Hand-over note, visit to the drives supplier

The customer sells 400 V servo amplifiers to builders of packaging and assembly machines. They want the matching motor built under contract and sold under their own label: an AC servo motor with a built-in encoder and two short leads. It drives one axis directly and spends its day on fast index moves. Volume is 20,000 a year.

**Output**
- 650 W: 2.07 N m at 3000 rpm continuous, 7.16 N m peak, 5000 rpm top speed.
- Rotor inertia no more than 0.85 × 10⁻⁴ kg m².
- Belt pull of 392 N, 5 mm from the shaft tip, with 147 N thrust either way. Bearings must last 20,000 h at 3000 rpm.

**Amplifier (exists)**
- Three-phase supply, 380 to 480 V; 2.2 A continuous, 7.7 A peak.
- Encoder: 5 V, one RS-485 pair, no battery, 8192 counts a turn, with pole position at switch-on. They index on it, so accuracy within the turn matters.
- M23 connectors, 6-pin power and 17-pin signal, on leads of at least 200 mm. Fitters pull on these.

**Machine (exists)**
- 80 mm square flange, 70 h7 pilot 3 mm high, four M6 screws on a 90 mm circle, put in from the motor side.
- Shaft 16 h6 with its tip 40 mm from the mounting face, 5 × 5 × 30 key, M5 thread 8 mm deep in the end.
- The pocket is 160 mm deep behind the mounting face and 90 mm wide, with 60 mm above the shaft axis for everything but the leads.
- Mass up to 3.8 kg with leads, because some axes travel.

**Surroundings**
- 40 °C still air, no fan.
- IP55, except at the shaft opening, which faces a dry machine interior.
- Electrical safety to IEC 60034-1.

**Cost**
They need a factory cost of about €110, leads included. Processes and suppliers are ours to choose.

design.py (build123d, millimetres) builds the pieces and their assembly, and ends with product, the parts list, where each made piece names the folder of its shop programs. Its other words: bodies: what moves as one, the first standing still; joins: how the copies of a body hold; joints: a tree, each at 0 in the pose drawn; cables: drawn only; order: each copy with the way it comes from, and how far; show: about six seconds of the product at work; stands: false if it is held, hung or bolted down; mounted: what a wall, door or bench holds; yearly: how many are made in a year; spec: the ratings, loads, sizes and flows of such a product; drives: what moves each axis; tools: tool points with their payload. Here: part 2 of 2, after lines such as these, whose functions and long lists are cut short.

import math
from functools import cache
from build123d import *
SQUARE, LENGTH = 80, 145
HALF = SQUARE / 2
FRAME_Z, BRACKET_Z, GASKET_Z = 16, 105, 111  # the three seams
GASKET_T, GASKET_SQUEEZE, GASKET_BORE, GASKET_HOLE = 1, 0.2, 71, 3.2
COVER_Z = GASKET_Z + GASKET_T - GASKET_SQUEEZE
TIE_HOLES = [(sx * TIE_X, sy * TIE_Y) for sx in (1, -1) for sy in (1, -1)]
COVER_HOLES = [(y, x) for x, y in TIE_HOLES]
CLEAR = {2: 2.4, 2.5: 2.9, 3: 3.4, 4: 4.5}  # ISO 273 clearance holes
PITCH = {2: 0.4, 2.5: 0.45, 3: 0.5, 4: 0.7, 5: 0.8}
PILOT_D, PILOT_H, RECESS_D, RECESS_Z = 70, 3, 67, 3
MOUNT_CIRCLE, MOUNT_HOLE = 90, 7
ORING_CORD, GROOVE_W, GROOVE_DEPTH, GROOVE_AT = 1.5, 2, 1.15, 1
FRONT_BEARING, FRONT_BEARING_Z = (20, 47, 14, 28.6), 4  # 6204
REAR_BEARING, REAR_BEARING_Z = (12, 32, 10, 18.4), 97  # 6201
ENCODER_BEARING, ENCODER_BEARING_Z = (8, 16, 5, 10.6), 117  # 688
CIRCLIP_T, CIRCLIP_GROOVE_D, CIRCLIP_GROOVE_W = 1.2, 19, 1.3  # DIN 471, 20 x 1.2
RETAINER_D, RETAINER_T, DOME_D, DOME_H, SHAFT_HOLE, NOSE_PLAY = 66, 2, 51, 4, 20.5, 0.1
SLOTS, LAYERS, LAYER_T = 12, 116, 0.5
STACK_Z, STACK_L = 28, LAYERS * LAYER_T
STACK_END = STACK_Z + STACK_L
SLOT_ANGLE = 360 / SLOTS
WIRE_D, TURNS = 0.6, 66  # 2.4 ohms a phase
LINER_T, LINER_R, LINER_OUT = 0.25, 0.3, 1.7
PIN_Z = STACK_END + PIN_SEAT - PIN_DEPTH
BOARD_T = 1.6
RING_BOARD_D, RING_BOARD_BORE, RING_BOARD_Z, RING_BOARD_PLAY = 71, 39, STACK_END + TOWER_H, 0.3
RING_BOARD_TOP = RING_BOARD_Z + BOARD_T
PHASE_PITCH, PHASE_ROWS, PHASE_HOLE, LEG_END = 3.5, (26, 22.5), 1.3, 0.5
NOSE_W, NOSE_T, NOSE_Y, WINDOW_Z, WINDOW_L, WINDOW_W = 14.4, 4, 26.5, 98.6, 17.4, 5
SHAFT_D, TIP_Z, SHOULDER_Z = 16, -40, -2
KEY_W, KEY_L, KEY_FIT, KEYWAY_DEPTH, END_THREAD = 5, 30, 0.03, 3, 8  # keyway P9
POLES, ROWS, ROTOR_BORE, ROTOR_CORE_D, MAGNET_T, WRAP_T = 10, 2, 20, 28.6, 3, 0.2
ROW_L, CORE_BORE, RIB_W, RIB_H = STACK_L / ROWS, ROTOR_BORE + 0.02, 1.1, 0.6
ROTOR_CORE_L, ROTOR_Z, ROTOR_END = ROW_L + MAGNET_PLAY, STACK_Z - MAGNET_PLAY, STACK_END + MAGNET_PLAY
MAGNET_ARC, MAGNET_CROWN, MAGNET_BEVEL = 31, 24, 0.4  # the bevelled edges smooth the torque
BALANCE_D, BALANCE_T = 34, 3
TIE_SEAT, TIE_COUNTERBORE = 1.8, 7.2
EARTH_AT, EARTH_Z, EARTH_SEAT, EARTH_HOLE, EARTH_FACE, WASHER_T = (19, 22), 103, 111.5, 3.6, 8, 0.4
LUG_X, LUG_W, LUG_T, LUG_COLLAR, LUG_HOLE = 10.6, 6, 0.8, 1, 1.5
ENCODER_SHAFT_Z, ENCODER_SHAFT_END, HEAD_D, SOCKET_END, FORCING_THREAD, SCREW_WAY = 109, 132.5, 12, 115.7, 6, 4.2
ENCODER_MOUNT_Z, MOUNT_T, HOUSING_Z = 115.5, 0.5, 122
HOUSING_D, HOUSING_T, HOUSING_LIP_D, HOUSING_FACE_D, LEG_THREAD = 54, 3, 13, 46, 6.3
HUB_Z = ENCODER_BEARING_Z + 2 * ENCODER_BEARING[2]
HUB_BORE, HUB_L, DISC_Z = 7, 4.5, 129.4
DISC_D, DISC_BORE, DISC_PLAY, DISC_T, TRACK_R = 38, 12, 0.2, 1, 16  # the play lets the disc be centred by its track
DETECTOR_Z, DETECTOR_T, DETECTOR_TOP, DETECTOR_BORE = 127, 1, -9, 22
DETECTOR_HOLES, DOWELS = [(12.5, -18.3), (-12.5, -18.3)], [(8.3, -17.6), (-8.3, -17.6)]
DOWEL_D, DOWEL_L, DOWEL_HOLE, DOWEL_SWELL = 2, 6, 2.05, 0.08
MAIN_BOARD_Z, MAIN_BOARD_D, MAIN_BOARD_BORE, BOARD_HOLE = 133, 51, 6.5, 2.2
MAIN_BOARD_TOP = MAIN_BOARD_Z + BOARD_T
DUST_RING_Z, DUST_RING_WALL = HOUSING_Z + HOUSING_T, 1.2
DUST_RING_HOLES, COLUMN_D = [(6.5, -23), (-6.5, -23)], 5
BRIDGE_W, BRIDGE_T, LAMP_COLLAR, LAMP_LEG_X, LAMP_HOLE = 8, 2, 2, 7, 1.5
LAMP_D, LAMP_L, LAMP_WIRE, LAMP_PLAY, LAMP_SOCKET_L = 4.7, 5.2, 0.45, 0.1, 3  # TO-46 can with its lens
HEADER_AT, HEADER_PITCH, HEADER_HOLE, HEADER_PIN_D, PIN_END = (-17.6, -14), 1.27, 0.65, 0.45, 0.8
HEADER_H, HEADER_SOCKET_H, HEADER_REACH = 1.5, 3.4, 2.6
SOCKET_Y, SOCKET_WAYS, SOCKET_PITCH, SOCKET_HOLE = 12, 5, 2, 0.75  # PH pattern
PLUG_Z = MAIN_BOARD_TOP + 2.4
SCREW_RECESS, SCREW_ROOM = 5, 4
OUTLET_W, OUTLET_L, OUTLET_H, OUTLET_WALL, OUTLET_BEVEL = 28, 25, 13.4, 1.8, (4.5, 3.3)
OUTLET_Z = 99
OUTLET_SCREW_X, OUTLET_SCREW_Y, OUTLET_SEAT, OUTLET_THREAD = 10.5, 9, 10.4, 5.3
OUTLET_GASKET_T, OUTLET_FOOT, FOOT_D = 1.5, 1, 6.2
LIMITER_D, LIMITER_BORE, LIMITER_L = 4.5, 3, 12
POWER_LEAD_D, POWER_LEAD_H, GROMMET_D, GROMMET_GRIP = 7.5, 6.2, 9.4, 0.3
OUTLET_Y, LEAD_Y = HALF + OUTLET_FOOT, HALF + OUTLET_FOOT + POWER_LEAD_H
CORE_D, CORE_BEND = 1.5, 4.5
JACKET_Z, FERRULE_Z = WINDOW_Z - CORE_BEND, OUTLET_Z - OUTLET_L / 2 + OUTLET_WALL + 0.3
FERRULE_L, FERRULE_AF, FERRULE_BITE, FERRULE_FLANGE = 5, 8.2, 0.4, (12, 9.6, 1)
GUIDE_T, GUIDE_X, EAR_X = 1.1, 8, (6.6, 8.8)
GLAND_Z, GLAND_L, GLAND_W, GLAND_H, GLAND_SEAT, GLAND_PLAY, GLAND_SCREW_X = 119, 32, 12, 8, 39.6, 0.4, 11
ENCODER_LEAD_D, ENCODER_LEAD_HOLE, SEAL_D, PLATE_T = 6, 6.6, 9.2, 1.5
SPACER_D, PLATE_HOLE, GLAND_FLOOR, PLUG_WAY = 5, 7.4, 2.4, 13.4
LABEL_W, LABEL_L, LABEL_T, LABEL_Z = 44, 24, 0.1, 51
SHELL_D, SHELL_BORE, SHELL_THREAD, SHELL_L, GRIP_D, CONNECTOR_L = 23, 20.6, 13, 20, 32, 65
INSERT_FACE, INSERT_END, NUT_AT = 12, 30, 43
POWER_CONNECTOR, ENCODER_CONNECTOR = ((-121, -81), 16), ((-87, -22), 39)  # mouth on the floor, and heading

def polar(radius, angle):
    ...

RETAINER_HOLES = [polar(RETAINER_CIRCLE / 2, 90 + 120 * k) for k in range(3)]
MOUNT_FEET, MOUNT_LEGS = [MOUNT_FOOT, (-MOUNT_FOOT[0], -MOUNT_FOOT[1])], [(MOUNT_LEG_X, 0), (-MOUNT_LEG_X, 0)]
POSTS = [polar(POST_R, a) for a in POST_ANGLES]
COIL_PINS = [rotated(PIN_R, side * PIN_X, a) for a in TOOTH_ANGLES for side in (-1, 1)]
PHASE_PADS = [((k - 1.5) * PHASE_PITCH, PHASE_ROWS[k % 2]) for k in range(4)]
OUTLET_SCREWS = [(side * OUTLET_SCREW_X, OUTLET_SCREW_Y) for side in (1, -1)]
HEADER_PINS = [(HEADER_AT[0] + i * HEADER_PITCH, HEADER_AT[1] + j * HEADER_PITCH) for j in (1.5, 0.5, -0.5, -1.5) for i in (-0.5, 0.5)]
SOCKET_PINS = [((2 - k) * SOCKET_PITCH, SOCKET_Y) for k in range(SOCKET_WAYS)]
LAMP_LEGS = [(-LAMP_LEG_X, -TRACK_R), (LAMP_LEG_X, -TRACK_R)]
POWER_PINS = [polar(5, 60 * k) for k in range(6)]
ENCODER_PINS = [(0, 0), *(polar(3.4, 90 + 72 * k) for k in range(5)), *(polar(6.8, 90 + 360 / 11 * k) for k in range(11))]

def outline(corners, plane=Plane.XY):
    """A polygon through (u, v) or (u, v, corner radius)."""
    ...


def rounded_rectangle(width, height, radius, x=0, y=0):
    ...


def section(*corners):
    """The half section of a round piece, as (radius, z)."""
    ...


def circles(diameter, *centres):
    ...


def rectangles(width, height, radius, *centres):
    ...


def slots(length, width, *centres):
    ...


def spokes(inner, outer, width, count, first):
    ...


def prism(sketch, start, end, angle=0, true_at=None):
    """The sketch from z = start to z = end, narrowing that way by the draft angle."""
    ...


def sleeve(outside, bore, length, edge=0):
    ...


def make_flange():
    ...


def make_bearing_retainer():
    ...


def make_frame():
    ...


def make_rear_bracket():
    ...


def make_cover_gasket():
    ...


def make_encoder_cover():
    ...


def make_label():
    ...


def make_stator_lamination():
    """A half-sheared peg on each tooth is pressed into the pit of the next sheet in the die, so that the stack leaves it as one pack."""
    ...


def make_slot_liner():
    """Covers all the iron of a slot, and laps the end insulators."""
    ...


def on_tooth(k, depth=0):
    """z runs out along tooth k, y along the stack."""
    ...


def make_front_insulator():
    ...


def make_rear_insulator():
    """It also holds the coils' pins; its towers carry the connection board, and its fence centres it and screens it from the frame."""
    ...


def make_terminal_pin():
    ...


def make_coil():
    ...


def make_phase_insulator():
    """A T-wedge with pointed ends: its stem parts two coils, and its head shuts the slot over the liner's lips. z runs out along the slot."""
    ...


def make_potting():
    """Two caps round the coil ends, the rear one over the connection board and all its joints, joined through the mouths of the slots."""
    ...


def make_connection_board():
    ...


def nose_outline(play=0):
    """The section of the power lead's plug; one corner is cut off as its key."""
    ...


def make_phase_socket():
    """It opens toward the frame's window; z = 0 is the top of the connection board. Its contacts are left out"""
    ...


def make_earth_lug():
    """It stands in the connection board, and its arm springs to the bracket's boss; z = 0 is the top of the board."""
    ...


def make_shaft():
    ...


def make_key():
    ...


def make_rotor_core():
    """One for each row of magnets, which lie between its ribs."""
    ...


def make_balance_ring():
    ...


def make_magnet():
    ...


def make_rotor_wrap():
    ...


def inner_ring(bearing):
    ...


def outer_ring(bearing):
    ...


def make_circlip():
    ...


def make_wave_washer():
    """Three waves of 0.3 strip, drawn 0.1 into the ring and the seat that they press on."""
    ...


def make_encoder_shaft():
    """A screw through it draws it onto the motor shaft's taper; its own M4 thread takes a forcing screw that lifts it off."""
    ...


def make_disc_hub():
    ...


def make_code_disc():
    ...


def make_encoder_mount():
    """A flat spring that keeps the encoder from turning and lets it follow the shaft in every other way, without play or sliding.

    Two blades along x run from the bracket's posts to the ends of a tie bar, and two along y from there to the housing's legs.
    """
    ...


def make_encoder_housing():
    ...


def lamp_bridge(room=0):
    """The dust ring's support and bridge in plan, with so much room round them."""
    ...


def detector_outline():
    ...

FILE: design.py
def make_detector_board():
    with BuildPart() as p:
        extrude(detector_outline(), amount=DETECTOR_T)
        for size, places in ((BOARD_HOLE, DETECTOR_HOLES), (DOWEL_HOLE, DOWELS), (HEADER_HOLE, HEADER_PINS)):
            with Locations(*places):
                Hole(size / 2)
    return p.part


def main_board_outline():
    with BuildSketch() as s:
        Circle(MAIN_BOARD_D / 2)
        Circle(MAIN_BOARD_BORE / 2, mode=Mode.SUBTRACT)
        add(lamp_bridge(0.4), mode=Mode.SUBTRACT)
    return s.sketch


def make_main_board():
    with BuildPart() as p:
        extrude(main_board_outline(), amount=BOARD_T)
        for size, places in ((BOARD_HOLE, POSTS), (HEADER_HOLE, HEADER_PINS), (SOCKET_HOLE, SOCKET_PINS), (LAMP_HOLE, LAMP_LEGS)):
            with Locations(*places):
                Hole(size / 2)
    return p.part


def make_dust_ring():
    height, outer = MAIN_BOARD_TOP - DUST_RING_Z, HOUSING_D / 2
    inner = outer - DUST_RING_WALL
    with BuildSketch() as bridge:
        add(lamp_bridge())
        Circle(outer - 0.6, mode=Mode.INTERSECT)
    with BuildSketch() as columns:
        add(rectangles(COLUMN_D, 2 * COLUMN_D, COLUMN_D / 2 - 0.1, *[(x, y - COLUMN_D / 2) for x, y in DUST_RING_HOLES]))
        Circle(outer - 0.6, mode=Mode.INTERSECT)
    with BuildPart() as p:
        revolve(section((inner + 0.1, 0), (outer, 0), (outer - 0.1, height), (inner, height)))
        add(prism(bridge.sketch, height - BRIDGE_T, height))
        add(prism(columns.sketch, height - BRIDGE_T, 0, 0.6))
        add(prism(circles(LAMP_D + 2.8, (0, -TRACK_R)), height, height + LAMP_COLLAR, 2))
        with Locations((0, -TRACK_R, height + LAMP_COLLAR)):
            CounterSinkHole((LAMP_D + LAMP_PLAY) / 2, LAMP_D / 2 + 0.2, counter_sink_angle=40)
        add(prism(circles(CLEAR[2] + 0.2, *DUST_RING_HOLES), 0, height, 0.6), mode=Mode.SUBTRACT)
    return p.part


def make_light_source():
    """A point source at the focus of its lens; its leads are bent back into two sockets of the main board. z = 0 is the face of its flange."""
    r = LAMP_D / 2
    with BuildPart() as p:
        revolve(section((0, 0.3), (r + 0.35, 0.3), (r + 0.35, 0), (r, 0), (r, 1.2 - LAMP_L), (r - 0.3, 1.2 - LAMP_L), (r - 0.8, -LAMP_L, 1.2), (0, -LAMP_L)))
        for side in (1, -1):
            with BuildLine(Plane.XZ) as lead:
                FilletPolyline((side * 1.27, 0), (side * 1.27, 2.3), (side * LAMP_LEG_X, 2.3), (side * LAMP_LEG_X, 0.6 - LAMP_COLLAR - LAMP_SOCKET_L), radius=1)
            with BuildSketch():
                with Locations((side * 1.27, 0)):
                    Circle(LAMP_WIRE / 2)
            sweep(path=lead.line)
    return p.part


def make_lamp_socket():
    """z = 0 is the top of the main board."""
    r, bore = LAMP_HOLE / 2 - 0.05, LAMP_WIRE / 2 - 0.01
    with BuildPart() as p:
        revolve(section((0, -LAMP_SOCKET_L), (r, -LAMP_SOCKET_L), (r, 0), (r + 0.25, 0), (r + 0.25, 0.4), (r - 0.1, 0.4), (bore, -0.2), (bore, 0.3 - LAMP_SOCKET_L),
                        (0, 0.3 - LAMP_SOCKET_L)))
    return p.part


def header_body(height, hole):
    with BuildPart() as p:
        with BuildSketch():
            RectangleRounded(3, 4 * HEADER_PITCH, 0.2)
            with GridLocations(HEADER_PITCH, HEADER_PITCH, 2, 4):
                Circle(hole / 2, mode=Mode.SUBTRACT)
        extrude(amount=height)
    return p.part


def make_board_header():
    return header_body(HEADER_H, HEADER_PIN_D)


def make_header_pin():
    with BuildPart() as p:
        add(prism(circles(HEADER_PIN_D), 0, PIN_END + DETECTOR_T + HEADER_H + HEADER_REACH))
        chamfer(p.edges().sort_by(Axis.Z)[-1], 0.12)
    return p.part


def make_board_socket():
    """It hangs under the main board; z = 0 is its mouth."""
    with BuildPart() as p:
        add(header_body(HEADER_SOCKET_H, HEADER_PIN_D - 0.02))
        with BuildSketch(Plane.XY.offset(HEADER_SOCKET_H - 0.4)):
            with GridLocations(HEADER_PITCH, HEADER_PITCH, 2, 4):
                Circle(HEADER_PIN_D / 2)
        extrude(amount=0.4 + BOARD_T + PIN_END)
    return p.part


def make_dowel():
    """DIN 1474: the grooved half grips the housing and the smooth half sets the board. The grooves are drawn as the swell that they raise"""
    r, middle, edge = DOWEL_D / 2, DOWEL_L / 2, 0.2
    with BuildPart() as p:
        revolve(section((0, 0), (r - edge, 0), (r, edge), (r + DOWEL_SWELL / 2, middle - edge), (r, middle), (r, DOWEL_L - edge), (r - edge, DOWEL_L), (0, DOWEL_L)))
    return p.part


def plug_outline(play):
    """The plug's section with its key, across y."""
    w, h = 5.3 + play, 4.2 + play
    return outline([(-w, 0.6 - play), (w, 0.6 - play), (w, h), (1.5 + play, h), (1.5 + play, h + 0.6), (-1.5 - play, h + 0.6), (-1.5 - play, h), (-w, h)], Plane.XZ)


def make_lead_socket():
    with BuildPart() as p:
        with Locations((0, -1.35, 0)):
            Box(11.9, 7.6, 4.8, align=(Align.CENTER, Align.MIN, Align.MIN))
        extrude(Pos(0, 1.4) * plug_outline(-0.02), amount=5, dir=(0, 1, 0), mode=Mode.SUBTRACT)
        add(prism(circles(0.55, *[(x, 0) for x, _ in SOCKET_PINS]), 0, -BOARD_T - PIN_END))
    return p.part


def make_lead_plug():
    with BuildPart() as p:
        extrude(plug_outline(0), amount=6.85, dir=(0, 1, 0))
        with Locations((0, 6.85, 2.4)):
            Box(11.8, 1.2, 3.6, align=(Align.CENTER, Align.MAX, Align.CENTER))
    return p.part


# Outlets and connectors

def outlet_roof(inset):
    """All that lies under the outlet's bevelled top."""
    (run, drop), half, top = OUTLET_BEVEL, OUTLET_W / 2, OUTLET_H - inset
    ridge = half - run - inset / 3
    with BuildPart() as p:
        extrude(outline([(-ridge - 2 * run, -2), (ridge + 2 * run, -2), (ridge + 2 * run, top - 2 * drop), (ridge, top), (-ridge, top),
                         (-ridge - 2 * run, top - 2 * drop)], Plane.XZ), amount=OUTLET_L, both=True)
    return p.part


def outlet_corners(room):
    return rectangles(12, 12, room, *[(side * (OUTLET_SCREW_X + 6 - room), OUTLET_SCREW_Y + 6 - room) for side in (1, -1)])


def outlet_guides():
    """Two hooks take the ferrule's flange against the front wall, and two ribs the ears of the plug"""
    width, _, thick = FERRULE_FLANGE
    x, y, front = width / 2 + 0.2, FERRULE_Z - OUTLET_Z + thick + 0.2, -OUTLET_L / 2
    hook = [(x, front), (x + GUIDE_T, front), (x + GUIDE_T, y + GUIDE_T), (FERRULE_AF / 2 + 0.4, y + GUIDE_T), (FERRULE_AF / 2 + 0.4, y), (x, y)]
    with BuildSketch() as s:
        add(outline(hook))
        add(outline([(-u, v) for u, v in hook[::-1]]))
        add(rectangles(10, GUIDE_T, 0.3, *[(side * (GUIDE_X + 5), WINDOW_Z - OUTLET_Z) for side in (1, -1)]))
    return s.sketch


@cache
def outlet_hollow():
    with BuildSketch() as plan:
        RectangleRounded(OUTLET_W - 2 * OUTLET_WALL, OUTLET_L - 2 * OUTLET_WALL, 0.8)
        add(outlet_corners(4.1), mode=Mode.SUBTRACT)
    with BuildPart() as p:
        add(prism(plan.sketch, 0, OUTLET_H, 1.5))
        add(outlet_roof(OUTLET_WALL), mode=Mode.INTERSECT)
        add(prism(outlet_guides(), OUTLET_H, 0, 0.6, true_at=POWER_LEAD_H), mode=Mode.SUBTRACT)
    return p.part


def lead_notch(grip=0):
    """The lead's way through the front wall is open toward the gasket, so that the finished lead drops in"""
    r = GROMMET_D / 2 + grip
    with BuildSketch() as s:
        Polygon((-r - 0.3, 0), (r + 0.3, 0), (r, POWER_LEAD_H), (-r, POWER_LEAD_H), align=None)
        with Locations((0, POWER_LEAD_H)):
            Circle(r)
    return Plane.XZ.offset(OUTLET_L / 2) * s.sketch


def make_power_outlet():
    """z points up from its gasket, y to the motor's rear."""
    with BuildPart() as p:
        add(prism(rectangles(OUTLET_W, OUTLET_L, 1.5), 0, OUTLET_H + 1, 1.5))
        add(outlet_roof(0), mode=Mode.INTERSECT)
        add(outlet_hollow(), mode=Mode.SUBTRACT)
        add(prism(outlet_corners(2.9), OUTLET_H + 1, OUTLET_SEAT, 2), mode=Mode.SUBTRACT)
        # Feet that limit the gasket's squeeze, round the steel sleeves that the screws clamp
        add(prism(circles(FOOT_D, *OUTLET_SCREWS), 0, -OUTLET_FOOT, 3))
        add(prism(circles(LIMITER_D - 0.04, *OUTLET_SCREWS), -OUTLET_FOOT, OUTLET_SEAT), mode=Mode.SUBTRACT)
        extrude(lead_notch(), amount=OUTLET_WALL + 0.5, dir=(0, 1, 0), mode=Mode.SUBTRACT)
    return p.part


def make_outlet_sleeve():
    r, bore, collar = LIMITER_D / 2, LIMITER_BORE / 2, OUTLET_FOOT + OUTLET_SEAT
    with BuildPart() as p:
        revolve(section((bore, 0), (r - 0.1, 0), (r, 0.5), (r, collar), (r + 0.5, collar), (r + 0.5, LIMITER_L), (bore, LIMITER_L)))
    return p.part


def outlet_gasket_corners():
    """It stands 1 proud of the outlet in front and at the sides, and passes between the two feet."""
    side, front, x, y = OUTLET_W / 2 + 1, -OUTLET_L / 2 - 1, OUTLET_SCREW_X - FOOT_D / 2 - 0.2, OUTLET_SCREW_Y - FOOT_D / 2 - 0.2
    right = [(side, front, 2), (side, y, 1), (x, y, 3), (x, OUTLET_L / 2, 1)]
    return right + [(-u, v, r) for u, v, r in right[::-1]]


OUTLET_WINDOW = rounded_rectangle(WINDOW_L, WINDOW_W + 0.4, 2, 0, WINDOW_Z - OUTLET_Z)


def make_outlet_gasket():
    with BuildPart() as p:
        with BuildSketch():
            add(outline(outlet_gasket_corners()))
            add(outline(OUTLET_WINDOW), mode=Mode.SUBTRACT)
        extrude(amount=OUTLET_GASKET_T)
    return p.part


# Grommet, ferrule, plug and resin are drawn where they lie in the power outlet.

def lead_section(depth):
    return Plane((0, depth - OUTLET_Z, POWER_LEAD_H), (0, 0, 1), (0, 1, 0))


def grommet_body():
    with BuildPart() as p:
        extrude(Pos(0, 0.2) * lead_notch(GROMMET_GRIP), amount=FERRULE_Z - OUTLET_Z + OUTLET_L / 2 - 0.2, dir=(0, 1, 0))
    return p.part


def make_power_grommet():
    """Fills the notch flush with the front wall, and dams the resin."""
    with BuildPart() as p:
        add(grommet_body())
        extrude(lead_section(FERRULE_Z) * circles(POWER_LEAD_D - 0.2), amount=-OUTLET_L, mode=Mode.SUBTRACT)
    return p.part


def ferrule_body():
    width, height, thick = FERRULE_FLANGE
    with BuildPart() as p:
        extrude(lead_section(FERRULE_Z) * rectangles(height, width, 0.5), amount=thick)
        with BuildSketch(lead_section(FERRULE_Z)):
            RegularPolygon(FERRULE_AF / 2, 6, major_radius=False)
        extrude(amount=FERRULE_L)
    return p.part


def make_lead_ferrule():
    """Crimped to a hexagon whose two ridges bite into the jacket; its rectangular flange can neither turn nor slide in the outlet"""
    r, ridge = POWER_LEAD_D / 2 - FERRULE_BITE / 2, POWER_LEAD_D / 2 - FERRULE_BITE
    with BuildPart() as bore:
        revolve(section((0, 0), (r + 0.3, 0), (r, 0.6), *[(d, z + step) for z in (1.4, 3.2) for d, step in ((r, 0), (ridge, 0.7), (r, 0.9))], (r, FERRULE_L), (0, FERRULE_L)))
    with BuildPart() as p:
        add(ferrule_body())
        add(lead_section(FERRULE_Z) * bore.part, mode=Mode.SUBTRACT)
    return p.part


def plug_ears(groove):
    near, far = EAR_X
    with BuildSketch() as s:
        add(rectangles(far - near, NOSE_T + 0.4, 0.3, *[(side * (near + far) / 2, WINDOW_Z - OUTLET_Z) for side in (1, -1)]))
        if groove:
            add(rectangles(10, groove, 0.1, *[(side * (GUIDE_X + 4.85), WINDOW_Z - OUTLET_Z) for side in (1, -1)]), mode=Mode.SUBTRACT)
    return s.sketch


def phase_plug(groove):
    entry, y = POWER_LEAD_H - CORE_BEND, WINDOW_Z - OUTLET_Z
    with BuildPart() as p:
        extrude(Location((0, y, NOSE_Y - OUTLET_Y), (-90, 0, 0)) * Rot(0, 0, 180) * nose_outline(), amount=OUTLET_Y - NOSE_Y + entry, dir=(0, 0, 1))
        chamfer(p.edges().group_by(Axis.Z)[0], 0.6)
        add(prism(rectangles(2 * EAR_X[0] + 1.5, NOSE_T + 0.4, 0.3, (0, y)), entry - 1, entry))
        add(prism(plug_ears(groove), entry - 1, OUTLET_H - OUTLET_WALL))
    return p.part


def make_phase_plug():
    """Its ears slide onto the outlet's ribs. Its four crimped contacts, of which earth closes first, are left out"""
    return phase_plug(GUIDE_T + 0.3)


def core_way(k):
    """Where core k leaves the jacket, where its bend starts, is half done and ends in the plug."""
    start, end = Vector((1.5 - k) * CORE_D, JACKET_Z - OUTLET_Z, POWER_LEAD_H), Vector(-PHASE_PADS[k][0], WINDOW_Z - OUTLET_Z, POWER_LEAD_H)
    way, up = (end - start).normalized(), Vector(0, 0, 1)
    return [(start, way), *[(end + (way * (s - 1) + up * (c - 1)) * CORE_BEND, way * c - up * s) for c, s in (polar(1, a) for a in (0, 45, 90))]]


def make_outlet_resin():
    """Fills the outlet to its rim, and makes one solid plug of it with jacket, ferrule and cores; it is drawn round the room of all four cores"""
    bend = Plane.YZ.shift_origin((0, JACKET_Z - OUTLET_Z, POWER_LEAD_H - CORE_BEND))
    with BuildPart() as p:
        add(outlet_hollow())
        add([grommet_body(), ferrule_body(), phase_plug(0)], mode=Mode.SUBTRACT)
        extrude(lead_section(JACKET_Z) * circles(POWER_LEAD_D), amount=-OUTLET_L, mode=Mode.SUBTRACT)
        with BuildSketch(bend):
            Circle(CORE_BEND + CORE_D)
            Circle(CORE_BEND - 0.7 * CORE_D, mode=Mode.SUBTRACT)
            Rectangle(10, 10, align=Align.MIN, mode=Mode.INTERSECT)
        extrude(amount=1.5 * PHASE_PITCH + 0.6 * CORE_D, both=True, mode=Mode.SUBTRACT)
    return p.part


GLAND_GASKET_CORNERS = rounded_rectangle(2 * GLAND_SCREW_X - SPACER_D - 0.1, GLAND_W, 1)


def make_gland_gasket():
    """Shuts the cover's slot round the encoder lead"""
    with BuildPart() as p:
        extrude(outline(GLAND_GASKET_CORNERS), amount=GASKET_T)
        Hole(ENCODER_LEAD_D / 2)
    return p.part


def gasket_room():
    return prism(rectangles(2 * GLAND_SCREW_X - SPACER_D + 1.2, 2 * GLAND_W, 1), 0, GASKET_T - GASKET_SQUEEZE, 5)


def make_encoder_outlet():
    with BuildSketch() as pockets:
        SlotOverall(GLAND_L - 2 * OUTLET_WALL, GLAND_W - 2 * OUTLET_WALL)
        Circle(SEAL_D / 2 + 1.4, mode=Mode.SUBTRACT)
        fillet([v for v in pockets.vertices() if abs(v.X) < SEAL_D / 2 + 1.4], 0.8)
    with BuildPart() as p:
        add(prism(slots(GLAND_L, GLAND_W), 0, GLAND_H, 1))
        # Under the plate: the seal's bore with its floor, two pockets round the spacers, and the gasket's room below
        add(prism(circles(SEAL_D), GLAND_H, GLAND_FLOOR, 0.7), mode=Mode.SUBTRACT)
        add(prism(pockets.sketch, GLAND_H, GLAND_FLOOR, 1), mode=Mode.SUBTRACT)
        add(gasket_room(), mode=Mode.SUBTRACT)
        Hole(ENCODER_LEAD_HOLE / 2)
        with GridLocations(2 * GLAND_SCREW_X, 0, 2, 1):
            Hole((SPACER_D + 0.2) / 2)
    return p.part


PLATE_CORNERS = [(-GLAND_L / 2, -GLAND_W / 2, 2), (GLAND_L / 2, -GLAND_W / 2, 2), (GLAND_L / 2, GLAND_W / 2, 5.5), (-GLAND_L / 2, GLAND_W / 2, 5.5)]


def make_outlet_plate():
    with BuildPart() as p:
        extrude(outline(PLATE_CORNERS), amount=PLATE_T)
        Hole(PLATE_HOLE / 2)
        with GridLocations(2 * GLAND_SCREW_X, 0, 2, 1):
            Hole(CLEAR[3] / 2)
    return p.part


def make_encoder_seal():
    """Longer than its bore: the plate squeezes it onto the lead. Its collar lines the plate's hole."""
    bore, outside, collar, shoulder = ENCODER_LEAD_D / 2 - 0.05, SEAL_D / 2 - 0.1, PLATE_HOLE / 2, GLAND_H - GLAND_FLOOR + 1
    with BuildPart() as p:
        revolve(section((bore, 0), (outside, 0), (outside, shoulder), (collar, shoulder), (collar, shoulder + PLATE_T), (bore, shoulder + PLATE_T)))
    return p.part


def make_outlet_spacer():
    return sleeve(SPACER_D, 3.2, GLAND_H)


def make_connector_shell():
    """z runs from the mouth to the lead."""
    r, bore = SHELL_D / 2, SHELL_BORE / 2
    thread = [corner for z in range(2, SHELL_THREAD - 1) for corner in ((r, z + 0.1), (r - 0.5, z + 0.5), (r, z + 0.9))]
    with BuildPart() as p:
        revolve(section((bore, 0), (r - 0.4, 0), (r, 0.4), *thread, (r, SHELL_THREAD), (r - 0.6, SHELL_THREAD + 0.6), (r - 0.6, SHELL_THREAD + 2.5),
                        (r + 2, SHELL_THREAD + 4), (r + 2, SHELL_L), (r, SHELL_L), (r, INSERT_END), (bore, INSERT_END)))
    return p.part


def connector_grip(lead):
    r = GRIP_D / 2
    with BuildPart() as p:
        revolve(section((SHELL_D / 2, SHELL_L), (r - 0.6, SHELL_L), (r, SHELL_L + 0.6), (r, NUT_AT - 0.7), (r - 0.3, NUT_AT - 0.4),
                        (r - 0.3, NUT_AT + 0.4), (r, NUT_AT + 0.7), (r - 0.4, CONNECTOR_L, 3.5), (lead / 2, CONNECTOR_L), (lead / 2, NUT_AT + 8),
                        (SHELL_D / 2, NUT_AT + 4)))
        # Spanner flats on the body and on the gland nut
        add(prism(spokes(r - 1.1, r + 1, 14, 4, 45), SHELL_L, NUT_AT - 3), mode=Mode.SUBTRACT)
        add(prism(spokes(r - 1.8, r + 1, 16, 2, 45), CONNECTOR_L - 7, CONNECTOR_L), mode=Mode.SUBTRACT)
    return p.part


def connector_insert(pins, pin_d):
    with BuildPart() as p:
        add(prism(circles(SHELL_BORE), 0.6, INSERT_END))
        add(prism(circles(SHELL_BORE - 1.2), 0, INSERT_FACE), mode=Mode.SUBTRACT)
        add(prism(spokes(SHELL_BORE / 2 - 1.8, SHELL_BORE / 2 - 0.3, 2, 1, 90), 0.6, INSERT_FACE))
        with Locations(*pins):
            Hole(pin_d / 2)
    return p.part


def connector_pin(diameter):
    with BuildPart() as p:
        add(prism(circles(diameter), 0, INSERT_END - 2))
        fillet(p.edges().sort_by(Axis.Z)[0], 0.45 * diameter)
    return p.part


# Standard parts

def pan_screw(size, length):
    """ISO 7045, with its cross recess."""
    head, high = {2: (4, 1.6), 2.5: (5, 2.1), 3: (5.6, 2.4)}[size]
    with BuildPart() as p:
        revolve(section((0, -length), (0.38 * size, -length), (size / 2, 0.12 * size - length), (size / 2, 0), (head / 2, 0), (head / 2, high, 0.55 * high), (0, high)))
        for turn in (0, 90):
            slot = outline([(-0.3 * head, high), (-0.1 * head, 0.3 * high), (0.1 * head, 0.3 * high), (0.3 * head, high)], Plane.XZ.rotated((0, 0, turn)))
            extrude(slot, amount=0.12 * size, both=True, mode=Mode.SUBTRACT)
    return p.part


def cap_screw(size, length):
    """ISO 4762."""
    head, key = {3: (5.5, 2.5), 4: (7, 3)}[size]
    with BuildPart() as p:
        revolve(section((0, -length), (0.38 * size, -length), (size / 2, 0.12 * size - length), (size / 2, 0), (head / 2, 0), (head / 2, 0.9 * size),
                        (head / 2 - 0.1 * size, size), (0, size)))
        with BuildSketch(Plane.XY.offset(size)):
            RegularPolygon(key / 2, 6, major_radius=False)
        extrude(amount=-0.55 * size, mode=Mode.SUBTRACT)
    return p.part


def o_ring(bore):
    with BuildPart() as p:
        Torus((bore + ORING_CORD) / 2, ORING_CORD / 2)
    return p.part


# Places

MOTOR = Plane((0, 0, HALF), (-1, 0, 0), (0, 1, 0)).location
FRONT, REAR, UP = [0, -1, 0], [0, 1, 0], [0, 0, 1]


def at(depth, x=0, y=0, turn=0, flip=False):
    """A place in the motor's frame; flip points the piece's z to the front."""
    return MOTOR * Location((x, y, depth), (0, 180 * flip, turn))


def on_top(depth, height, x=0):
    """A place above the motor's axis, with the piece's z up."""
    return Location((x, depth, HALF + height))


def on_floor(connector, roll=0):
    (x, y), heading = connector
    return Plane((x, y, GRIP_D / 2), (*polar(-1, heading), 0), (*polar(1, heading + 90), 0)).location * Rot(0, 0, roll)


def spot(x, y, depth):
    return [-x, depth, HALF + y]


if __name__ == "__main__":
    stack_middle = STACK_Z + STACK_L / 2
    lamination, liner, coil, insulator, terminal_pin = make_stator_lamination(), make_slot_liner(), make_coil(), make_phase_insulator(), make_terminal_pin()
    core, magnet, balance_ring, shell = make_rotor_core(), make_magnet(), make_balance_ring(), make_connector_shell()
    tie_screw, cover_screw, board_screw = cap_screw(4, 100), cap_screw(3, 35), pan_screw(2, 6)
    power_pin, encoder_pin, header_pin = connector_pin(2), connector_pin(1), make_header_pin()
    power, encoder = on_floor(POWER_CONNECTOR), on_floor(ENCODER_CONNECTOR, 180)
    groove, outlet = GROOVE_AT + GROOVE_W / 2, on_top(OUTLET_Z, OUTLET_Y)
    assembly = Compound(children=[
        at(0) * make_flange(),  # Flange-1
        at(RECESS_Z) * make_bearing_retainer(),  # Bearing retainer-1
        *[at(RECESS_Z - RETAINER_T, x, y, flip=True) * pan_screw(3, 8) for x, y in RETAINER_HOLES],  # Retainer screw
        at(FRAME_Z + groove) * o_ring(70),  # Front O-ring-1
        at(FRAME_Z) * make_frame(),  # Frame-1
        on_top(LABEL_Z, HALF) * make_label(),  # Label-1
        at(BRACKET_Z - groove) * o_ring(71),  # Rear O-ring-1
        at(BRACKET_Z) * make_rear_bracket(),  # Rear bracket-1
        *[at(BRACKET_Z + TIE_SEAT, x, y) * tie_screw for x, y in TIE_HOLES],  # Tie screw
        at(RING_BOARD_TOP) * make_earth_lug(),  # Earth lug-1
        at(EARTH_SEAT, *EARTH_AT) * sleeve(6, 3.2, WASHER_T),  # Earth washer-1
        at(EARTH_SEAT + WASHER_T, *EARTH_AT) * pan_screw(3, 12),  # Earth screw-1
        *[at(STACK_Z + k * LAYER_T) * lamination for k in range(LAYERS)],  # Stator lamination
        *[at(STACK_Z - LINER_OUT, turn=k * SLOT_ANGLE) * liner for k in range(SLOTS)],  # Slot liner
        at(STACK_Z, flip=True) * make_front_insulator(),  # Front insulator-1
        at(STACK_END) * make_rear_insulator(),  # Rear insulator-1
        *[at(PIN_Z, x, y) * terminal_pin for x, y in COIL_PINS],  # Terminal pin
        *[MOTOR * on_tooth(k, stack_middle) * coil for k in range(SLOTS)],  # Coil
        *[MOTOR * on_tooth(k + 0.5, stack_middle) * insulator for k in range(SLOTS)],  # Phase insulator
        at(0) * make_potting(),  # Potting-1
        at(RING_BOARD_Z) * make_connection_board(),  # Connection board-1
        at(RING_BOARD_TOP) * make_phase_socket(),  # Phase socket-1
        at(0) * make_shaft(),  # Shaft-1
        on_top(TIP_Z, SHAFT_D / 2 - KEYWAY_DEPTH) * make_key(),  # Key-1
        *[at(ROTOR_Z + row * ROTOR_CORE_L) * core for row in range(ROWS)],  # Rotor core
        *[at(depth) * balance_ring for depth in (ROTOR_Z - BALANCE_T, ROTOR_END)],  # Balance ring
        *[at(STACK_Z + row * ROW_L, turn=360 / POLES * k) * magnet for row in range(ROWS) for k in range(POLES)],  # Magnet
        at(STACK_Z) * make_rotor_wrap(),  # Rotor wrap-1
        at(FRONT_BEARING_Z) * inner_ring(FRONT_BEARING),  # Front bearing inner-1
        at(FRONT_BEARING_Z) * outer_ring(FRONT_BEARING),  # Front bearing outer-1
        at(FRONT_BEARING_Z - CIRCLIP_T) * make_circlip(),  # Circlip-1
        at(REAR_BEARING_Z) * inner_ring(REAR_BEARING),  # Rear bearing inner-1
        at(REAR_BEARING_Z) * outer_ring(REAR_BEARING),  # Rear bearing outer-1
        at(REAR_BEARING_Z + REAR_BEARING[2]) * make_wave_washer(),  # Wave washer-1
        at(ENCODER_MOUNT_Z) * make_encoder_mount(),  # Encoder mount-1
        at(HOUSING_Z) * make_encoder_housing(),  # Encoder housing-1
        *[at(ENCODER_MOUNT_Z + MOUNT_T, x, y) * pan_screw(3, 6) for x, y in MOUNT_FEET],  # Encoder screw
        *[at(ENCODER_MOUNT_Z, x, y, flip=True) * pan_screw(3, 6) for x, y in MOUNT_LEGS],  # Mount screw
        *[at(ENCODER_BEARING_Z + k * ENCODER_BEARING[2]) * inner_ring(ENCODER_BEARING) for k in range(2)],  # Encoder bearing inner
        *[at(ENCODER_BEARING_Z + k * ENCODER_BEARING[2]) * outer_ring(ENCODER_BEARING) for k in range(2)],  # Encoder bearing outer
        at(ENCODER_SHAFT_Z) * make_encoder_shaft(),  # Encoder shaft-1
        at(ENCODER_SHAFT_END) * cap_screw(3, 25),  # Taper screw-1
        at(HUB_Z) * make_disc_hub(),  # Disc hub-1
        at(DISC_Z) * make_code_disc(),  # Code disc-1
        *[at(DETECTOR_Z + DETECTOR_T + 0.5 - DOWEL_L, x, y) * make_dowel() for x, y in DOWELS],  # Detector dowel
        at(DETECTOR_Z) * make_detector_board(),  # Detector board-1
        *[at(DETECTOR_Z + DETECTOR_T, x, y) * board_screw for x, y in DETECTOR_HOLES],  # Detector screw
        at(DETECTOR_Z + DETECTOR_T, *HEADER_AT) * make_board_header(),  # Board header-1
        *[at(DETECTOR_Z - PIN_END, x, y) * header_pin for x, y in HEADER_PINS],  # Header pin
        at(MAIN_BOARD_Z) * make_main_board(),  # Main board-1
        at(MAIN_BOARD_Z - HEADER_SOCKET_H, *HEADER_AT) * make_board_socket(),  # Board socket-1
        *[at(MAIN_BOARD_TOP, x, y) * make_lamp_socket() for x, y in LAMP_LEGS],  # Lamp socket
        *[at(MAIN_BOARD_TOP, x, y) * board_screw for x, y in POSTS],  # Board screw
        at(MAIN_BOARD_TOP, 0, SOCKET_Y) * make_lead_socket(),  # Lead socket-1
        at(MAIN_BOARD_TOP, 0, SOCKET_Y + 1.4) * make_lead_plug(),  # Lead plug-1
        at(DUST_RING_Z) * make_dust_ring(),  # Dust ring-1
        *[at(MAIN_BOARD_TOP, x, y) * pan_screw(2, 12) for x, y in DUST_RING_HOLES],  # Dust ring screw
        at(MAIN_BOARD_TOP + LAMP_COLLAR, 0, -TRACK_R) * make_light_source(),  # Light source-1
        at(GASKET_Z - GASKET_SQUEEZE / 2) * make_cover_gasket(),  # Cover gasket-1
        at(COVER_Z) * make_encoder_cover(),  # Encoder cover-1
        *[at(LENGTH - SCREW_RECESS, x, y) * cover_screw for x, y in COVER_HOLES],  # Cover screw
        on_top(OUTLET_Z, HALF + (OUTLET_FOOT - OUTLET_GASKET_T) / 2) * make_outlet_gasket(),  # Outlet gasket-1
        outlet * make_power_outlet(),  # Power outlet-1
        outlet * make_power_grommet(),  # Power grommet-1
        outlet * make_lead_ferrule(),  # Lead ferrule-1
        outlet * make_phase_plug(),  # Phase plug-1
        outlet * make_outlet_resin(),  # Outlet resin-1
        *[on_top(OUTLET_Z + y, HALF, x) * make_outlet_sleeve() for x, y in OUTLET_SCREWS],  # Outlet sleeve
        *[on_top(OUTLET_Z + y, HALF + LIMITER_L, x) * pan_screw(2.5, 16) for x, y in OUTLET_SCREWS],  # Outlet screw
        on_top(GLAND_Z, GLAND_SEAT - GASKET_SQUEEZE / 2) * make_gland_gasket(),  # Gland gasket-1
        on_top(GLAND_Z, GLAND_SEAT) * make_encoder_outlet(),  # Encoder outlet-1

        on_top(GLAND_Z, GLAND_SEAT + GLAND_FLOOR - 0.5) * make_encoder_seal(),  # Encoder seal-1
        *[on_top(GLAND_Z, GLAND_SEAT, side * GLAND_SCREW_X) * make_outlet_spacer() for side in (1, -1)],  # Outlet spacer
        on_top(GLAND_Z, GLAND_SEAT + GLAND_H) * make_outlet_plate(),  # Outlet plate-1
        *[on_top(GLAND_Z, GLAND_SEAT + GLAND_H + PLATE_T, side * GLAND_SCREW_X) * pan_screw(3, 14) for side in (1, -1)],  # Plate screw
        power * shell,  # Power shell-1
        power * connector_grip(POWER_LEAD_D),  # Power grip-1
        power * connector_insert(POWER_PINS, 2),  # Power insert-1
        *[power * Pos(x, y, 2) * power_pin for x, y in POWER_PINS],  # Power pin
        encoder * shell,  # Signal shell-1
        encoder * connector_grip(ENCODER_LEAD_D),  # Signal grip-1
        encoder * connector_insert(ENCODER_PINS, 1),  # Signal insert-1
        *[encoder * Pos(x, y, 2) * encoder_pin for x, y in ENCODER_PINS],  # Signal pin
    ])


def made(folder, material, finish=None, **more):
    return {"folder": folder, "material": material, **({"finish": finish} if finish else {}), **more}


def bought(name, material, finish, grams, **more):
    return {"bought": name, "material": material, "finish": finish, "grams": grams, **more}


def copies(piece, count):
    return [f"{piece}-{k + 1}" for k in range(count)]


def put(names, way=None, travel=0, **more):
    return {"put": [names] if isinstance(names, str) else names, **({"from": way, "travel": travel} if way else {}), **more}


def outward(angle):
    x, y = polar(1, angle)
    return [-x, 0, y]


def cable(diameter, finish, start, between, end):
    """start and end are lists of (place, direction); through the places between them the cable finds its own."""
    places = [Vector(place) for place in (start[-1][0], *between, end[0][0])]
    free = [(b, ((b - a).normalized() + (c - b).normalized()).normalized()) for a, b, c in zip(places, places[1:], places[2:])]
    return {"d": diameter, "finish": finish, "through": [["stator", list(place), list(way)] for place, way in (*start, *free, *end)]}


def lead_end(connector):
    """Where a lead enters its connector, and where it meets the contacts."""
    place = on_floor(connector)
    return [((place * Pos(0, 0, depth)).position, -Plane(place).z_dir) for depth in (CONNECTOR_L, INSERT_END)]


BLACK = "#26272a paint"
POWER_PLUG, SIGNAL_PLUG = "M23 power connector, 6 pins, 630 V 20 A", "M23 signal connector, 17 pins, 50 V 7 A"
HEADER, HEADER_LEGS = "pin header 2 x 4, 1.27 pitch, 1 A, 125 deg C", copies("Header pin", len(HEADER_PINS))
LAMINATIONS, LINERS, TERMINALS = copies("Stator lamination", LAYERS), copies("Slot liner", SLOTS), copies("Terminal pin", len(COIL_PINS))
COILS, INSULATORS, END_INSULATORS = copies("Coil", SLOTS), copies("Phase insulator", SLOTS), ["Front insulator-1", "Rear insulator-1"]
CORES, MAGNETS = copies("Rotor core", ROWS), copies("Magnet", ROWS * POLES)
POWER_PARTS = ["Power shell-1", "Power grip-1", "Power insert-1", *copies("Power pin", len(POWER_PINS))]
SIGNAL_PARTS = ["Signal shell-1", "Signal grip-1", "Signal insert-1", *copies("Signal pin", len(ENCODER_PINS))]
PLUG_Y, DOWN = SOCKET_Y + 8.25, [0, 0, -1]


def power_core(colour, k):
    """One core of the power lead: out of the jacket, and round a quarter circle down into the plug."""
    places = [(place + Vector(0, OUTLET_Z, HALF + OUTLET_Y), way) for place, way in core_way(k)]
    return cable(CORE_D, f"{colour} plastic", places[:-1], [], places[-1:])


def signal_core(colour, x):
    """One core of the encoder lead: out of the jacket, back over the dust ring, and down into the plug."""
    return cable(0.9, f"{colour} plastic", [(spot(x / 2, 36.5, GLAND_Z), DOWN)],
                 [spot(x / 2, 31.5, GLAND_Z + 5), spot(x, 31, PLUG_Z - 5), spot(x, 26, PLUG_Z)], [(spot(x, PLUG_Y, PLUG_Z), DOWN)])


product = {
    "name": "AC servo motor, 650 W, with optical encoder",
    "yearly": 20000,
    "pieces": {
        "Flange": made("flange", "aluminium A380", "aluminium", inside=BLACK),
        "Bearing retainer": made("bearing_retainer", "aluminium A380", BLACK),
        "Frame": made("frame", "aluminium 6063-T6", BLACK),
        "Rear bracket": made("rear_bracket", "aluminium A380", BLACK),
        "Encoder cover": made("encoder_cover", "aluminium A380", BLACK),
        "Cover gasket": made("cover_gasket", "rubber NBR", "black rubber"),
        "Label": made("label", "PET", "white plastic"),
        "Stator lamination": made("stator_lamination", "electrical steel M400-50A"),
        "Slot liner": made("slot_liner", "PET", "white plastic"),
        "Front insulator": made("front_insulator", "PBT-GF30 V0", "#e8e0c8 plastic"),
        "Rear insulator": made("rear_insulator", "PBT-GF30 V0", "#e8e0c8 plastic"),
        "Phase insulator": made("phase_insulator", "PBT-GF30 V0", "#e8e0c8 plastic"),
        "Connection board": made("connection_board", "FR4"),
        "Shaft": made("shaft", "steel C45"),
        "Rotor core": made("rotor_core", "sintered steel"),
        "Balance ring": made("balance_ring", "aluminium 6061-T6"),
        "Encoder mount": made("encoder_mount", "stainless spring steel 301", flexible=True),  # its thin blades also keep the bracket's heat from the encoder
        "Encoder housing": made("encoder_housing", "aluminium A380"),
        "Encoder shaft": made("encoder_shaft", "stainless steel 303"),
        "Disc hub": made("disc_hub", "aluminium 6061-T6"),
        "Detector board": made("detector_board", "FR4"),
        "Main board": made("main_board", "FR4"),
        "Dust ring": made("dust_ring", "PBT-GF30", "black plastic"),
        "Power outlet": made("power_outlet", "PBT-GF30 V0", "#2c2d30 plastic"),
        "Outlet gasket": made("outlet_gasket", "foam", "black rubber"),  # closed-cell EPDM, soft enough for two screws at one end
        "Gland gasket": made("gland_gasket", "rubber NBR", "black rubber"),
        "Encoder outlet": made("encoder_outlet", "PBT-GF30", "#2c2d30 plastic"),
        "Outlet plate": made("outlet_plate", "steel DC01", BLACK),
        "Coil": bought(f"enamelled copper wire {WIRE_D} mm grade 2, {TURNS} turns", "copper", "copper", 25),  # drawn as the room that its turns fill
        "Terminal pin": bought("knurled terminal pin 1 x 7", "phosphor bronze", "tin", 0.05),
        "Potting": bought("two-part filled epoxy potting resin, class B, cast under vacuum", "epoxy", "#7a4a1e plastic", 76),  # half of it lies undrawn in coils and slots
        "Outlet resin": bought("two-part polyurethane potting resin, 130 deg C", "polyurethane", "black plastic", 5),
        "Magnet": bought(f"NdFeB N42SH arc magnet 34.6 x 28.6 x 29, {MAGNET_ARC} degrees, bevelled, nickel plated", "NdFeB", "nickel", 5.5),
        "Rotor wrap": bought("glass-fibre banding tape 0.2 mm", "glass fibre", "#d8d09a plastic", 2.3),
        "Key": bought("parallel key DIN 6885 AB 5 x 5 x 30", "steel C45", "steel", 5.8),
        "Circlip": bought("circlip DIN 471 20 x 1.2", "spring steel", "blackened steel", 1.3, flexible=True),
        "Wave washer": bought("wave spring washer 31.4 x 25.4 x 0.3, free height 3", "spring steel", "blackened steel", 0.6, flexible=True),
        # Both motor bearings are sealed and greased, C3; the encoder's are a matched pair that is preloaded when butted.
        #   Balls and seals are drawn with the outer rings
        "Front bearing inner": {"bought": "BEARING 6204", "grams": 38},
        "Front bearing outer": {"bought": "BEARING 6204", "grams": 68},
        "Rear bearing inner": {"bought": "BEARING 6201", "grams": 12},
        "Rear bearing outer": {"bought": "BEARING 6201", "grams": 25},
        "Encoder bearing inner": {"bought": "BEARING 688"},
        "Encoder bearing outer": {"bought": "BEARING 688"},
        # The lamp's beam is parallel within a degree, so the lines' shadows, 0.098 apart, are sharp on the array 0.5 under the disc
        "Code disc": bought("chrome-on-glass code disc 38 x 12 x 1, 1024 lines, index and three tracks for ten poles", "glass", "clear", 2.6),
        "Light source": bought("point-source encoder LED with collimating lens, TO-46, 850 nm, 50 mA, 125 deg C, leads formed", "glass", "nickel", 0.3),
        "Lamp socket": bought("solder-in pin receptacle for 0.45 mm leads", "brass C360", "gold", 0.03),
        "Board header": bought(HEADER, "PPS-GF40", "black plastic", 0.03),
        "Header pin": bought(HEADER, "brass C360", "gold", 0.01),
        "Board socket": bought("socket strip 2 x 4, 1.27 pitch, 3.4 high, 1 A, 125 deg C", "PPS-GF40", "black plastic", 0.1),
        "Lead socket": bought("keyed board socket, 5 ways, 2 mm pitch, side entry, 125 deg C", "PPS-GF40", "white plastic", 0.4),
        "Lead plug": bought("keyed crimp plug, 5 ways, 2 mm pitch, 125 deg C", "PPS-GF40", "white plastic", 0.3),
        "Phase socket": bought("keyed board socket, 3 poles and earth, 3.5 mm pitch, side entry, 630 V 10 A, 150 deg C", "PPS-GF40", "black plastic", 1.8),
        "Phase plug": bought("keyed crimp plug with mounting ears, 3 poles and earth, 3.5 mm pitch, 630 V 10 A, 150 deg C", "PPS-GF40", "black plastic", 2),
        "Earth lug": bought("solder-in earth terminal, tapped M3", "brass C260", "tin", 0.8,
                            threads=[{"male": False, "d": 3, "pitch": PITCH[3], "from": [*EARTH_AT, EARTH_Z - RING_BOARD_TOP],
                                      "to": [*EARTH_AT, EARTH_Z - RING_BOARD_TOP - LUG_T - LUG_COLLAR]}]),
        "Front O-ring": {"bought": "ORING 70x1.5", "material": "rubber NBR"},
        "Rear O-ring": {"bought": "ORING 71x1.5", "material": "rubber NBR"},
        "Power grommet": bought(f"slide-in sealing grommet for {POWER_LEAD_D} mm cable", "rubber NBR", "black rubber", 0.2),
        "Encoder seal": bought(f"gland sealing grommet for {ENCODER_LEAD_D} mm cable", "rubber NBR", "black rubber", 0.3),
        "Outlet spacer": bought("spacer tube 5 x 3.2 x 8 for M3", "brass C360", "nickel", 0.8),
        "Lead ferrule": bought(f"square-flanged crimp ferrule, cord grip for {POWER_LEAD_D} mm cable", "brass C260", "tin", 1.2),
        "Outlet sleeve": bought("knurled, flanged compression limiter 4.5 x 3 x 12", "stainless steel 303", "blackened steel", 0.9),
        "Earth washer": bought("serrated lock washer DIN 6798 A 3.2", "spring steel", "zinc steel", 0.05),
        # Every screw but the earth screw goes in with medium threadlocker.
        "Tie screw": {"bought": "ISO4762 M4x100"},
        "Cover screw": {"bought": "ISO4762 M3x35", "finish": "blackened steel"},
        "Retainer screw": {"bought": "ISO7045 M3x8", "finish": "blackened steel"},
        "Outlet screw": {"bought": "ISO7045 M2.5x16", "finish": "blackened steel"},
        "Plate screw": {"bought": "ISO7045 M3x14", "finish": "blackened steel"},
        "Earth screw": {"bought": "ISO7045 M3x12"},
        "Encoder screw": {"bought": "ISO7045 M3x6"},
        "Mount screw": {"bought": "ISO7045 M3x6"},
        "Taper screw": {"bought": "ISO4762 M3x25"},
        "Detector dowel": bought("half-length grooved pin DIN 1474 2 x 6", "free-cutting steel 11SMnPb30", "zinc steel", 0.15),
        "Detector screw": {"bought": "ISO7045 M2x6"},
        "Board screw": {"bought": "ISO7045 M2x6"},
        "Dust ring screw": {"bought": "ISO7045 M2x12"},
        # Each grip is a zinc body with its cable clamp, in a plastic sleeve; it is drawn as one piece
        "Power shell": bought(POWER_PLUG, "brass C360", "nickel", 24),
        "Power grip": bought(POWER_PLUG, "zinc", "#2c2d30 plastic", 75),
        "Power insert": bought(POWER_PLUG, "PA6", "black plastic", 8),
        "Power pin": bought(POWER_PLUG, "brass C360", "gold", 0.75),
        "Signal shell": bought(SIGNAL_PLUG, "brass C360", "nickel", 24),
        "Signal grip": bought(SIGNAL_PLUG, "zinc", "#2c2d30 plastic", 75),
        "Signal insert": bought(SIGNAL_PLUG, "PA6", "black plastic", 8),
        "Signal pin": bought(SIGNAL_PLUG, "brass C360", "gold", 0.2),
    },
    "bodies": {
        "stator": ["Frame-1"],
        "rotor": ["Shaft-1", "Key-1", *CORES, *copies("Balance ring", 2), *MAGNETS, "Rotor wrap-1", "Front bearing inner-1", "Circlip-1", "Rear bearing inner-1",
                  "Encoder shaft-1", "Taper screw-1", *copies("Encoder bearing inner", 2), "Disc hub-1", "Code disc-1"],
    },
    "joins": [
        *[[a, b, "press"] for a, b in zip(LAMINATIONS, LAMINATIONS[1:])],  # by their interlocks
        *[[sheet, "Frame-1", "press"] for sheet in LAMINATIONS],  # the frame is shrunk on
        *[[coil, "Rear insulator-1", "linked"] for coil in COILS],
        *[join for k, pin in enumerate(TERMINALS) for join in ([pin, "Rear insulator-1", "press"], [COILS[k // 2], pin, "solder"], [pin, "Connection board-1", "solder"])],
        *[[piece, "Connection board-1", "solder"] for piece in ("Phase socket-1", "Earth lug-1")],
        *[[piece, "Potting-1", "glue"] for piece in ("Frame-1", "Connection board-1", *END_INSULATORS, *LINERS, *INSULATORS)],
        *[[piece, "Outlet resin-1", "glue"] for piece in ("Power outlet-1", "Power grommet-1", "Lead ferrule-1", "Phase plug-1")],
        *[[piece, "Power outlet-1", "press"] for piece in copies("Outlet sleeve", 2)],
        *[[piece, "Shaft-1", "press"] for piece in ("Key-1", *CORES, *copies("Balance ring", 2), "Front bearing inner-1", "Rear bearing inner-1")],
        *[[magnet, CORES[k // POLES], "glue"] for k, magnet in enumerate(MAGNETS)],
        *[["Rotor wrap-1", magnet, "glue"] for magnet in MAGNETS],
        ["Front bearing outer-1", "Flange-1", "glue"],  # retaining compound against creep and end play; it lets go when heated
        *[[piece, "Encoder shaft-1", "glue"] for piece in (*copies("Encoder bearing inner", 2), "Disc hub-1")],
        *[[ring, "Encoder housing-1", "glue"] for ring in copies("Encoder bearing outer", 2)],
        ["Code disc-1", "Disc hub-1", "glue"],
        *[[dowel, "Encoder housing-1", "press"] for dowel in copies("Detector dowel", 2)],
        *[[pin, "Detector board-1", "solder"] for pin in HEADER_LEGS],
        *[[piece, "Main board-1", "solder"] for piece in ("Lead socket-1", "Board socket-1", *copies("Lamp socket", 2))],
        ["Light source-1", "Dust ring-1", "glue"],  # its flange lies on the collar and squares the beam
        ["Lead plug-1", "Lead socket-1", "press"],  # the friction lock of the plug
        ["Label-1", "Frame-1", "glue"],
    ],
    "joints": [{"name": "shaft", "type": "hinge", "on": "stator", "moves": "rotor", "at": spot(0, 0, 0), "axis": FRONT}],
    # Direct drive by all twelve coils and ten poles. With the magnets at 100 deg C it gives 2.27 N m at the rated 2.2 A and 7.3 N m at
    #   the peak 7.7 A, with about 1% of ripple; cold, at 5000 rpm, it generates 340 V between phases.
    "drives": [{"joint": "shaft", "by": ["Coil-1", "Magnet-1"], "rated": 2.07, "peak": 7.16, "speed": 30000, "brake": False}],
    "tools": [{"on": "Shaft-1", "at": spot(0, 0, TIP_Z + 5), "payload_kg": 40}],
    # Motor rail: the amplifier's three phases, 400 V, 2.2 A rated and 7.7 A peak, through the M23 power connector and the
    #   4 x 0.5 mm2 lead to the plug in the outlet and its socket on the connection board; from there U, V and W go to the twelve
    #   coils, and earth to the lug that is screwed to the rear bracket.
    # Encoder rail: the amplifier's 5 V, 0.1 A, through the M23 signal connector and the screened lead to the plug on the main
    #   board, with the RS-485 pair. The main board feeds the lamp, and gives 3.3 V to the detector board through the header.
    #   The lead's screen is drawn as a fifth, grey core
    # There is no brake and no fan. Fuses, overload protection, the stop button and its contactor are in the amplifier's cabinet.
    "cables": [
        cable(POWER_LEAD_D, "black rubber", [(spot(0, LEAD_Y, depth), FRONT) for depth in (JACKET_Z, OUTLET_Z - OUTLET_L / 2 - 2)],
              [(-2, 73, 90), (-11, 58, 102), (-24, 53, 112), (-51, 58, 122), (-83, 70, 107), (-107, 71, 85), (-126, 64, 64), (-138, 51, 46),
               (-145, 33, 30), (-145, 10, 20)], lead_end(POWER_CONNECTOR)),
        # The encoder lead rises straight from its outlet and bends no tighter than three diameters
        cable(ENCODER_LEAD_D, "black rubber", [(spot(0, y, GLAND_Z), UP) for y in (36.5, GLAND_SEAT + GLAND_H + PLATE_T)],
              [(-2, 114, 104), (-11, 95, 116), (-26, 83, 119), (-50, 81, 120), (-75, 85, 110), (-92, 89, 99), (-107, 90, 85), (-120, 87, 69),
               (-134, 79, 49), (-142, 58, 26)], lead_end(ENCODER_CONNECTOR)),
        *[power_core(colour, k) for k, colour in enumerate(("red", "white", "blue", "green"))],
        *[signal_core(colour, x) for colour, (x, _) in zip(("red", "black", "blue", "white", "grey"), SOCKET_PINS)],
    ],
    "order": [
        # The board is soldered in a jig that sets its socket from the stack's front face.
        {"group": "board", "steps": [put("Connection board-1"), put(["Phase socket-1", "Earth lug-1"], REAR, 10)]},
        {"group": "terminals", "steps": [put("Rear insulator-1"), put(TERMINALS, REAR, 10)]},
        {"group": "stack", "steps": [
            put(LAMINATIONS[0]), *[put(sheet, REAR, 5) for sheet in LAMINATIONS[1:]],
            put("Front insulator-1", FRONT, 10), put(LINERS, REAR, 70), put("@terminals", REAR, 10),
            put(COILS, in_place="wound"), put(INSULATORS, REAR, 75), put("@board", REAR, 10)]},
        {"group": "rotor", "steps": [
            put("Shaft-1"), put("Balance ring-1", REAR, 95), *[put(core, REAR, 95) for core in CORES], put("Balance ring-2", REAR, 35),
            *[put(magnet, outward(360 / POLES * k), 15) for k, magnet in enumerate(MAGNETS)],
            put("Rotor wrap-1", in_place="wound"),
            put(["Rear bearing inner-1", "Rear bearing outer-1"], REAR, 20),
            put(["Front bearing inner-1", "Front bearing outer-1"], FRONT, 65),
            put("Circlip-1", in_place="opened")]},
        {"group": "front", "steps": [
            put("Flange-1"), put("Front O-ring-1", REAR, 10), put("@rotor", FRONT, 120),
            put("Bearing retainer-1", FRONT, 50), put(copies("Retainer screw", 3), FRONT, 15)]},
        {"group": "rear", "steps": [put("Rear bracket-1"), put("Rear O-ring-1", FRONT, 10), put("Wave washer-1", FRONT, 20)]},
        # Both boards are soldered and washed before they come near the disc.
        {"group": "detector", "steps": [put("Detector board-1"), put(["Board header-1", *HEADER_LEGS], REAR, 15)]},
        {"group": "main", "steps": [put("Main board-1"), put("Board socket-1", FRONT, 10), put(["Lead socket-1", *copies("Lamp socket", 2)], REAR, 10)]},
        # Grommet, ferrule and plug are crimped and fitted to the power lead in the open, and drop into the outlet with it.
        {"group": "outlet", "steps": [
            put("Power outlet-1"), put(copies("Outlet sleeve", 2), UP, 15),
            put("Power grommet-1", DOWN, 15), put("Lead ferrule-1", DOWN, 15), put("Phase plug-1", DOWN, 15), put("Outlet resin-1", in_place="poured")]},
        {"group": "encoder", "steps": [
            put("Encoder housing-1"), put(copies("Detector dowel", 2), REAR, 15),
            put(["Encoder bearing inner-2", "Encoder bearing outer-2"], FRONT, 15),
            put(["Encoder bearing inner-1", "Encoder bearing outer-1"], FRONT, 15),
            put("Encoder shaft-1", FRONT, 25), put("Encoder mount-1", FRONT, 15), put(copies("Mount screw", 2), FRONT, 15),
            put("@detector", REAR, 15), put(copies("Detector screw", 2), REAR, 15),
            put("Disc hub-1", REAR, 15), put("Code disc-1", REAR, 15),
            put("@main", REAR, 15), put(copies("Board screw", 4), REAR, 15),
            put("Dust ring-1", REAR, 20), put(copies("Dust ring screw", 2), REAR, 20), put("Light source-1", REAR, 15)]},
        # The stack's notches clock it on the mandrel that shrinks it in, with its socket under the frame's window.
        put("Frame-1"), put("@stack", REAR, 95), put("Potting-1", in_place="poured"),
        put("@front", FRONT, 115), put("@rear", REAR, 25), put(copies("Tie screw", 4), REAR, 110),
        put("Earth washer-1", REAR, 15), put("Earth screw-1", REAR, 20),
        put("Outlet gasket-1", UP, 15), put("@outlet", UP, 25), put(copies("Outlet screw", 2), UP, 25),
        # Direct current holds the rotor on a pole while the encoder's shaft is turned to its zero, through any angle, and drawn onto the taper.
        put("@encoder", REAR, 20), put("Taper screw-1", REAR, 35), put(copies("Encoder screw", 2), REAR, 35),
        # The cover waits with its slot over the socket until the plug has gone through it. Gasket, outlet, seal and plate are strung
        #   on the encoder lead before its ends are crimped, and then slide down it.
        put("Cover gasket-1", REAR, 35), put("Encoder cover-1", REAR, 40),
        put("Lead plug-1", UP, 35, aside={"Encoder cover-1": [0, PLUG_Z - GLAND_Z, 0]}), put(copies("Cover screw", 4), REAR, 45),
        put("Gland gasket-1", UP, 20), put("Encoder outlet-1", UP, 20), put(["Encoder seal-1", *copies("Outlet spacer", 2)], UP, 20), put("Outlet plate-1", UP, 15),
        put(copies("Plate screw", 2), UP, 25),
        put(POWER_PARTS, UP, 40), put(SIGNAL_PARTS, UP, 40),
        put("Key-1", UP, 10), put("Label-1", UP, 10),
    ],
    "show": [*[{"move": {"shaft": 90 * k}, "seconds": 0.6} for k in range(1, 5)],
             {"move": {"shaft": 1440}, "seconds": 2, "steady": True}, {"move": {"shaft": 0}, "seconds": 2}],
    "stands": False,
    "mounted": ["Flange-1"],
    "spec": {
        # IP55 holds for all but the shaft's opening, which has no oil seal
        "grams": 3400, "volts": 400, "watts": 650, "ip": 55,
        "mates": [["Flange-1", f"PCD {MOUNT_CIRCLE}"], ["Shaft-1", "M5"]],
        "loads": [{"on": "Shaft-1", "newtons": 392, "way": DOWN, "at": spot(0, 0, TIP_Z + 5)},
                  {"on": "Shaft-1", "newtons": 147, "way": REAR, "at": spot(0, 0, TIP_Z)},
                  {"joint": "shaft", "newton_metres": 7.16}],
    },
}
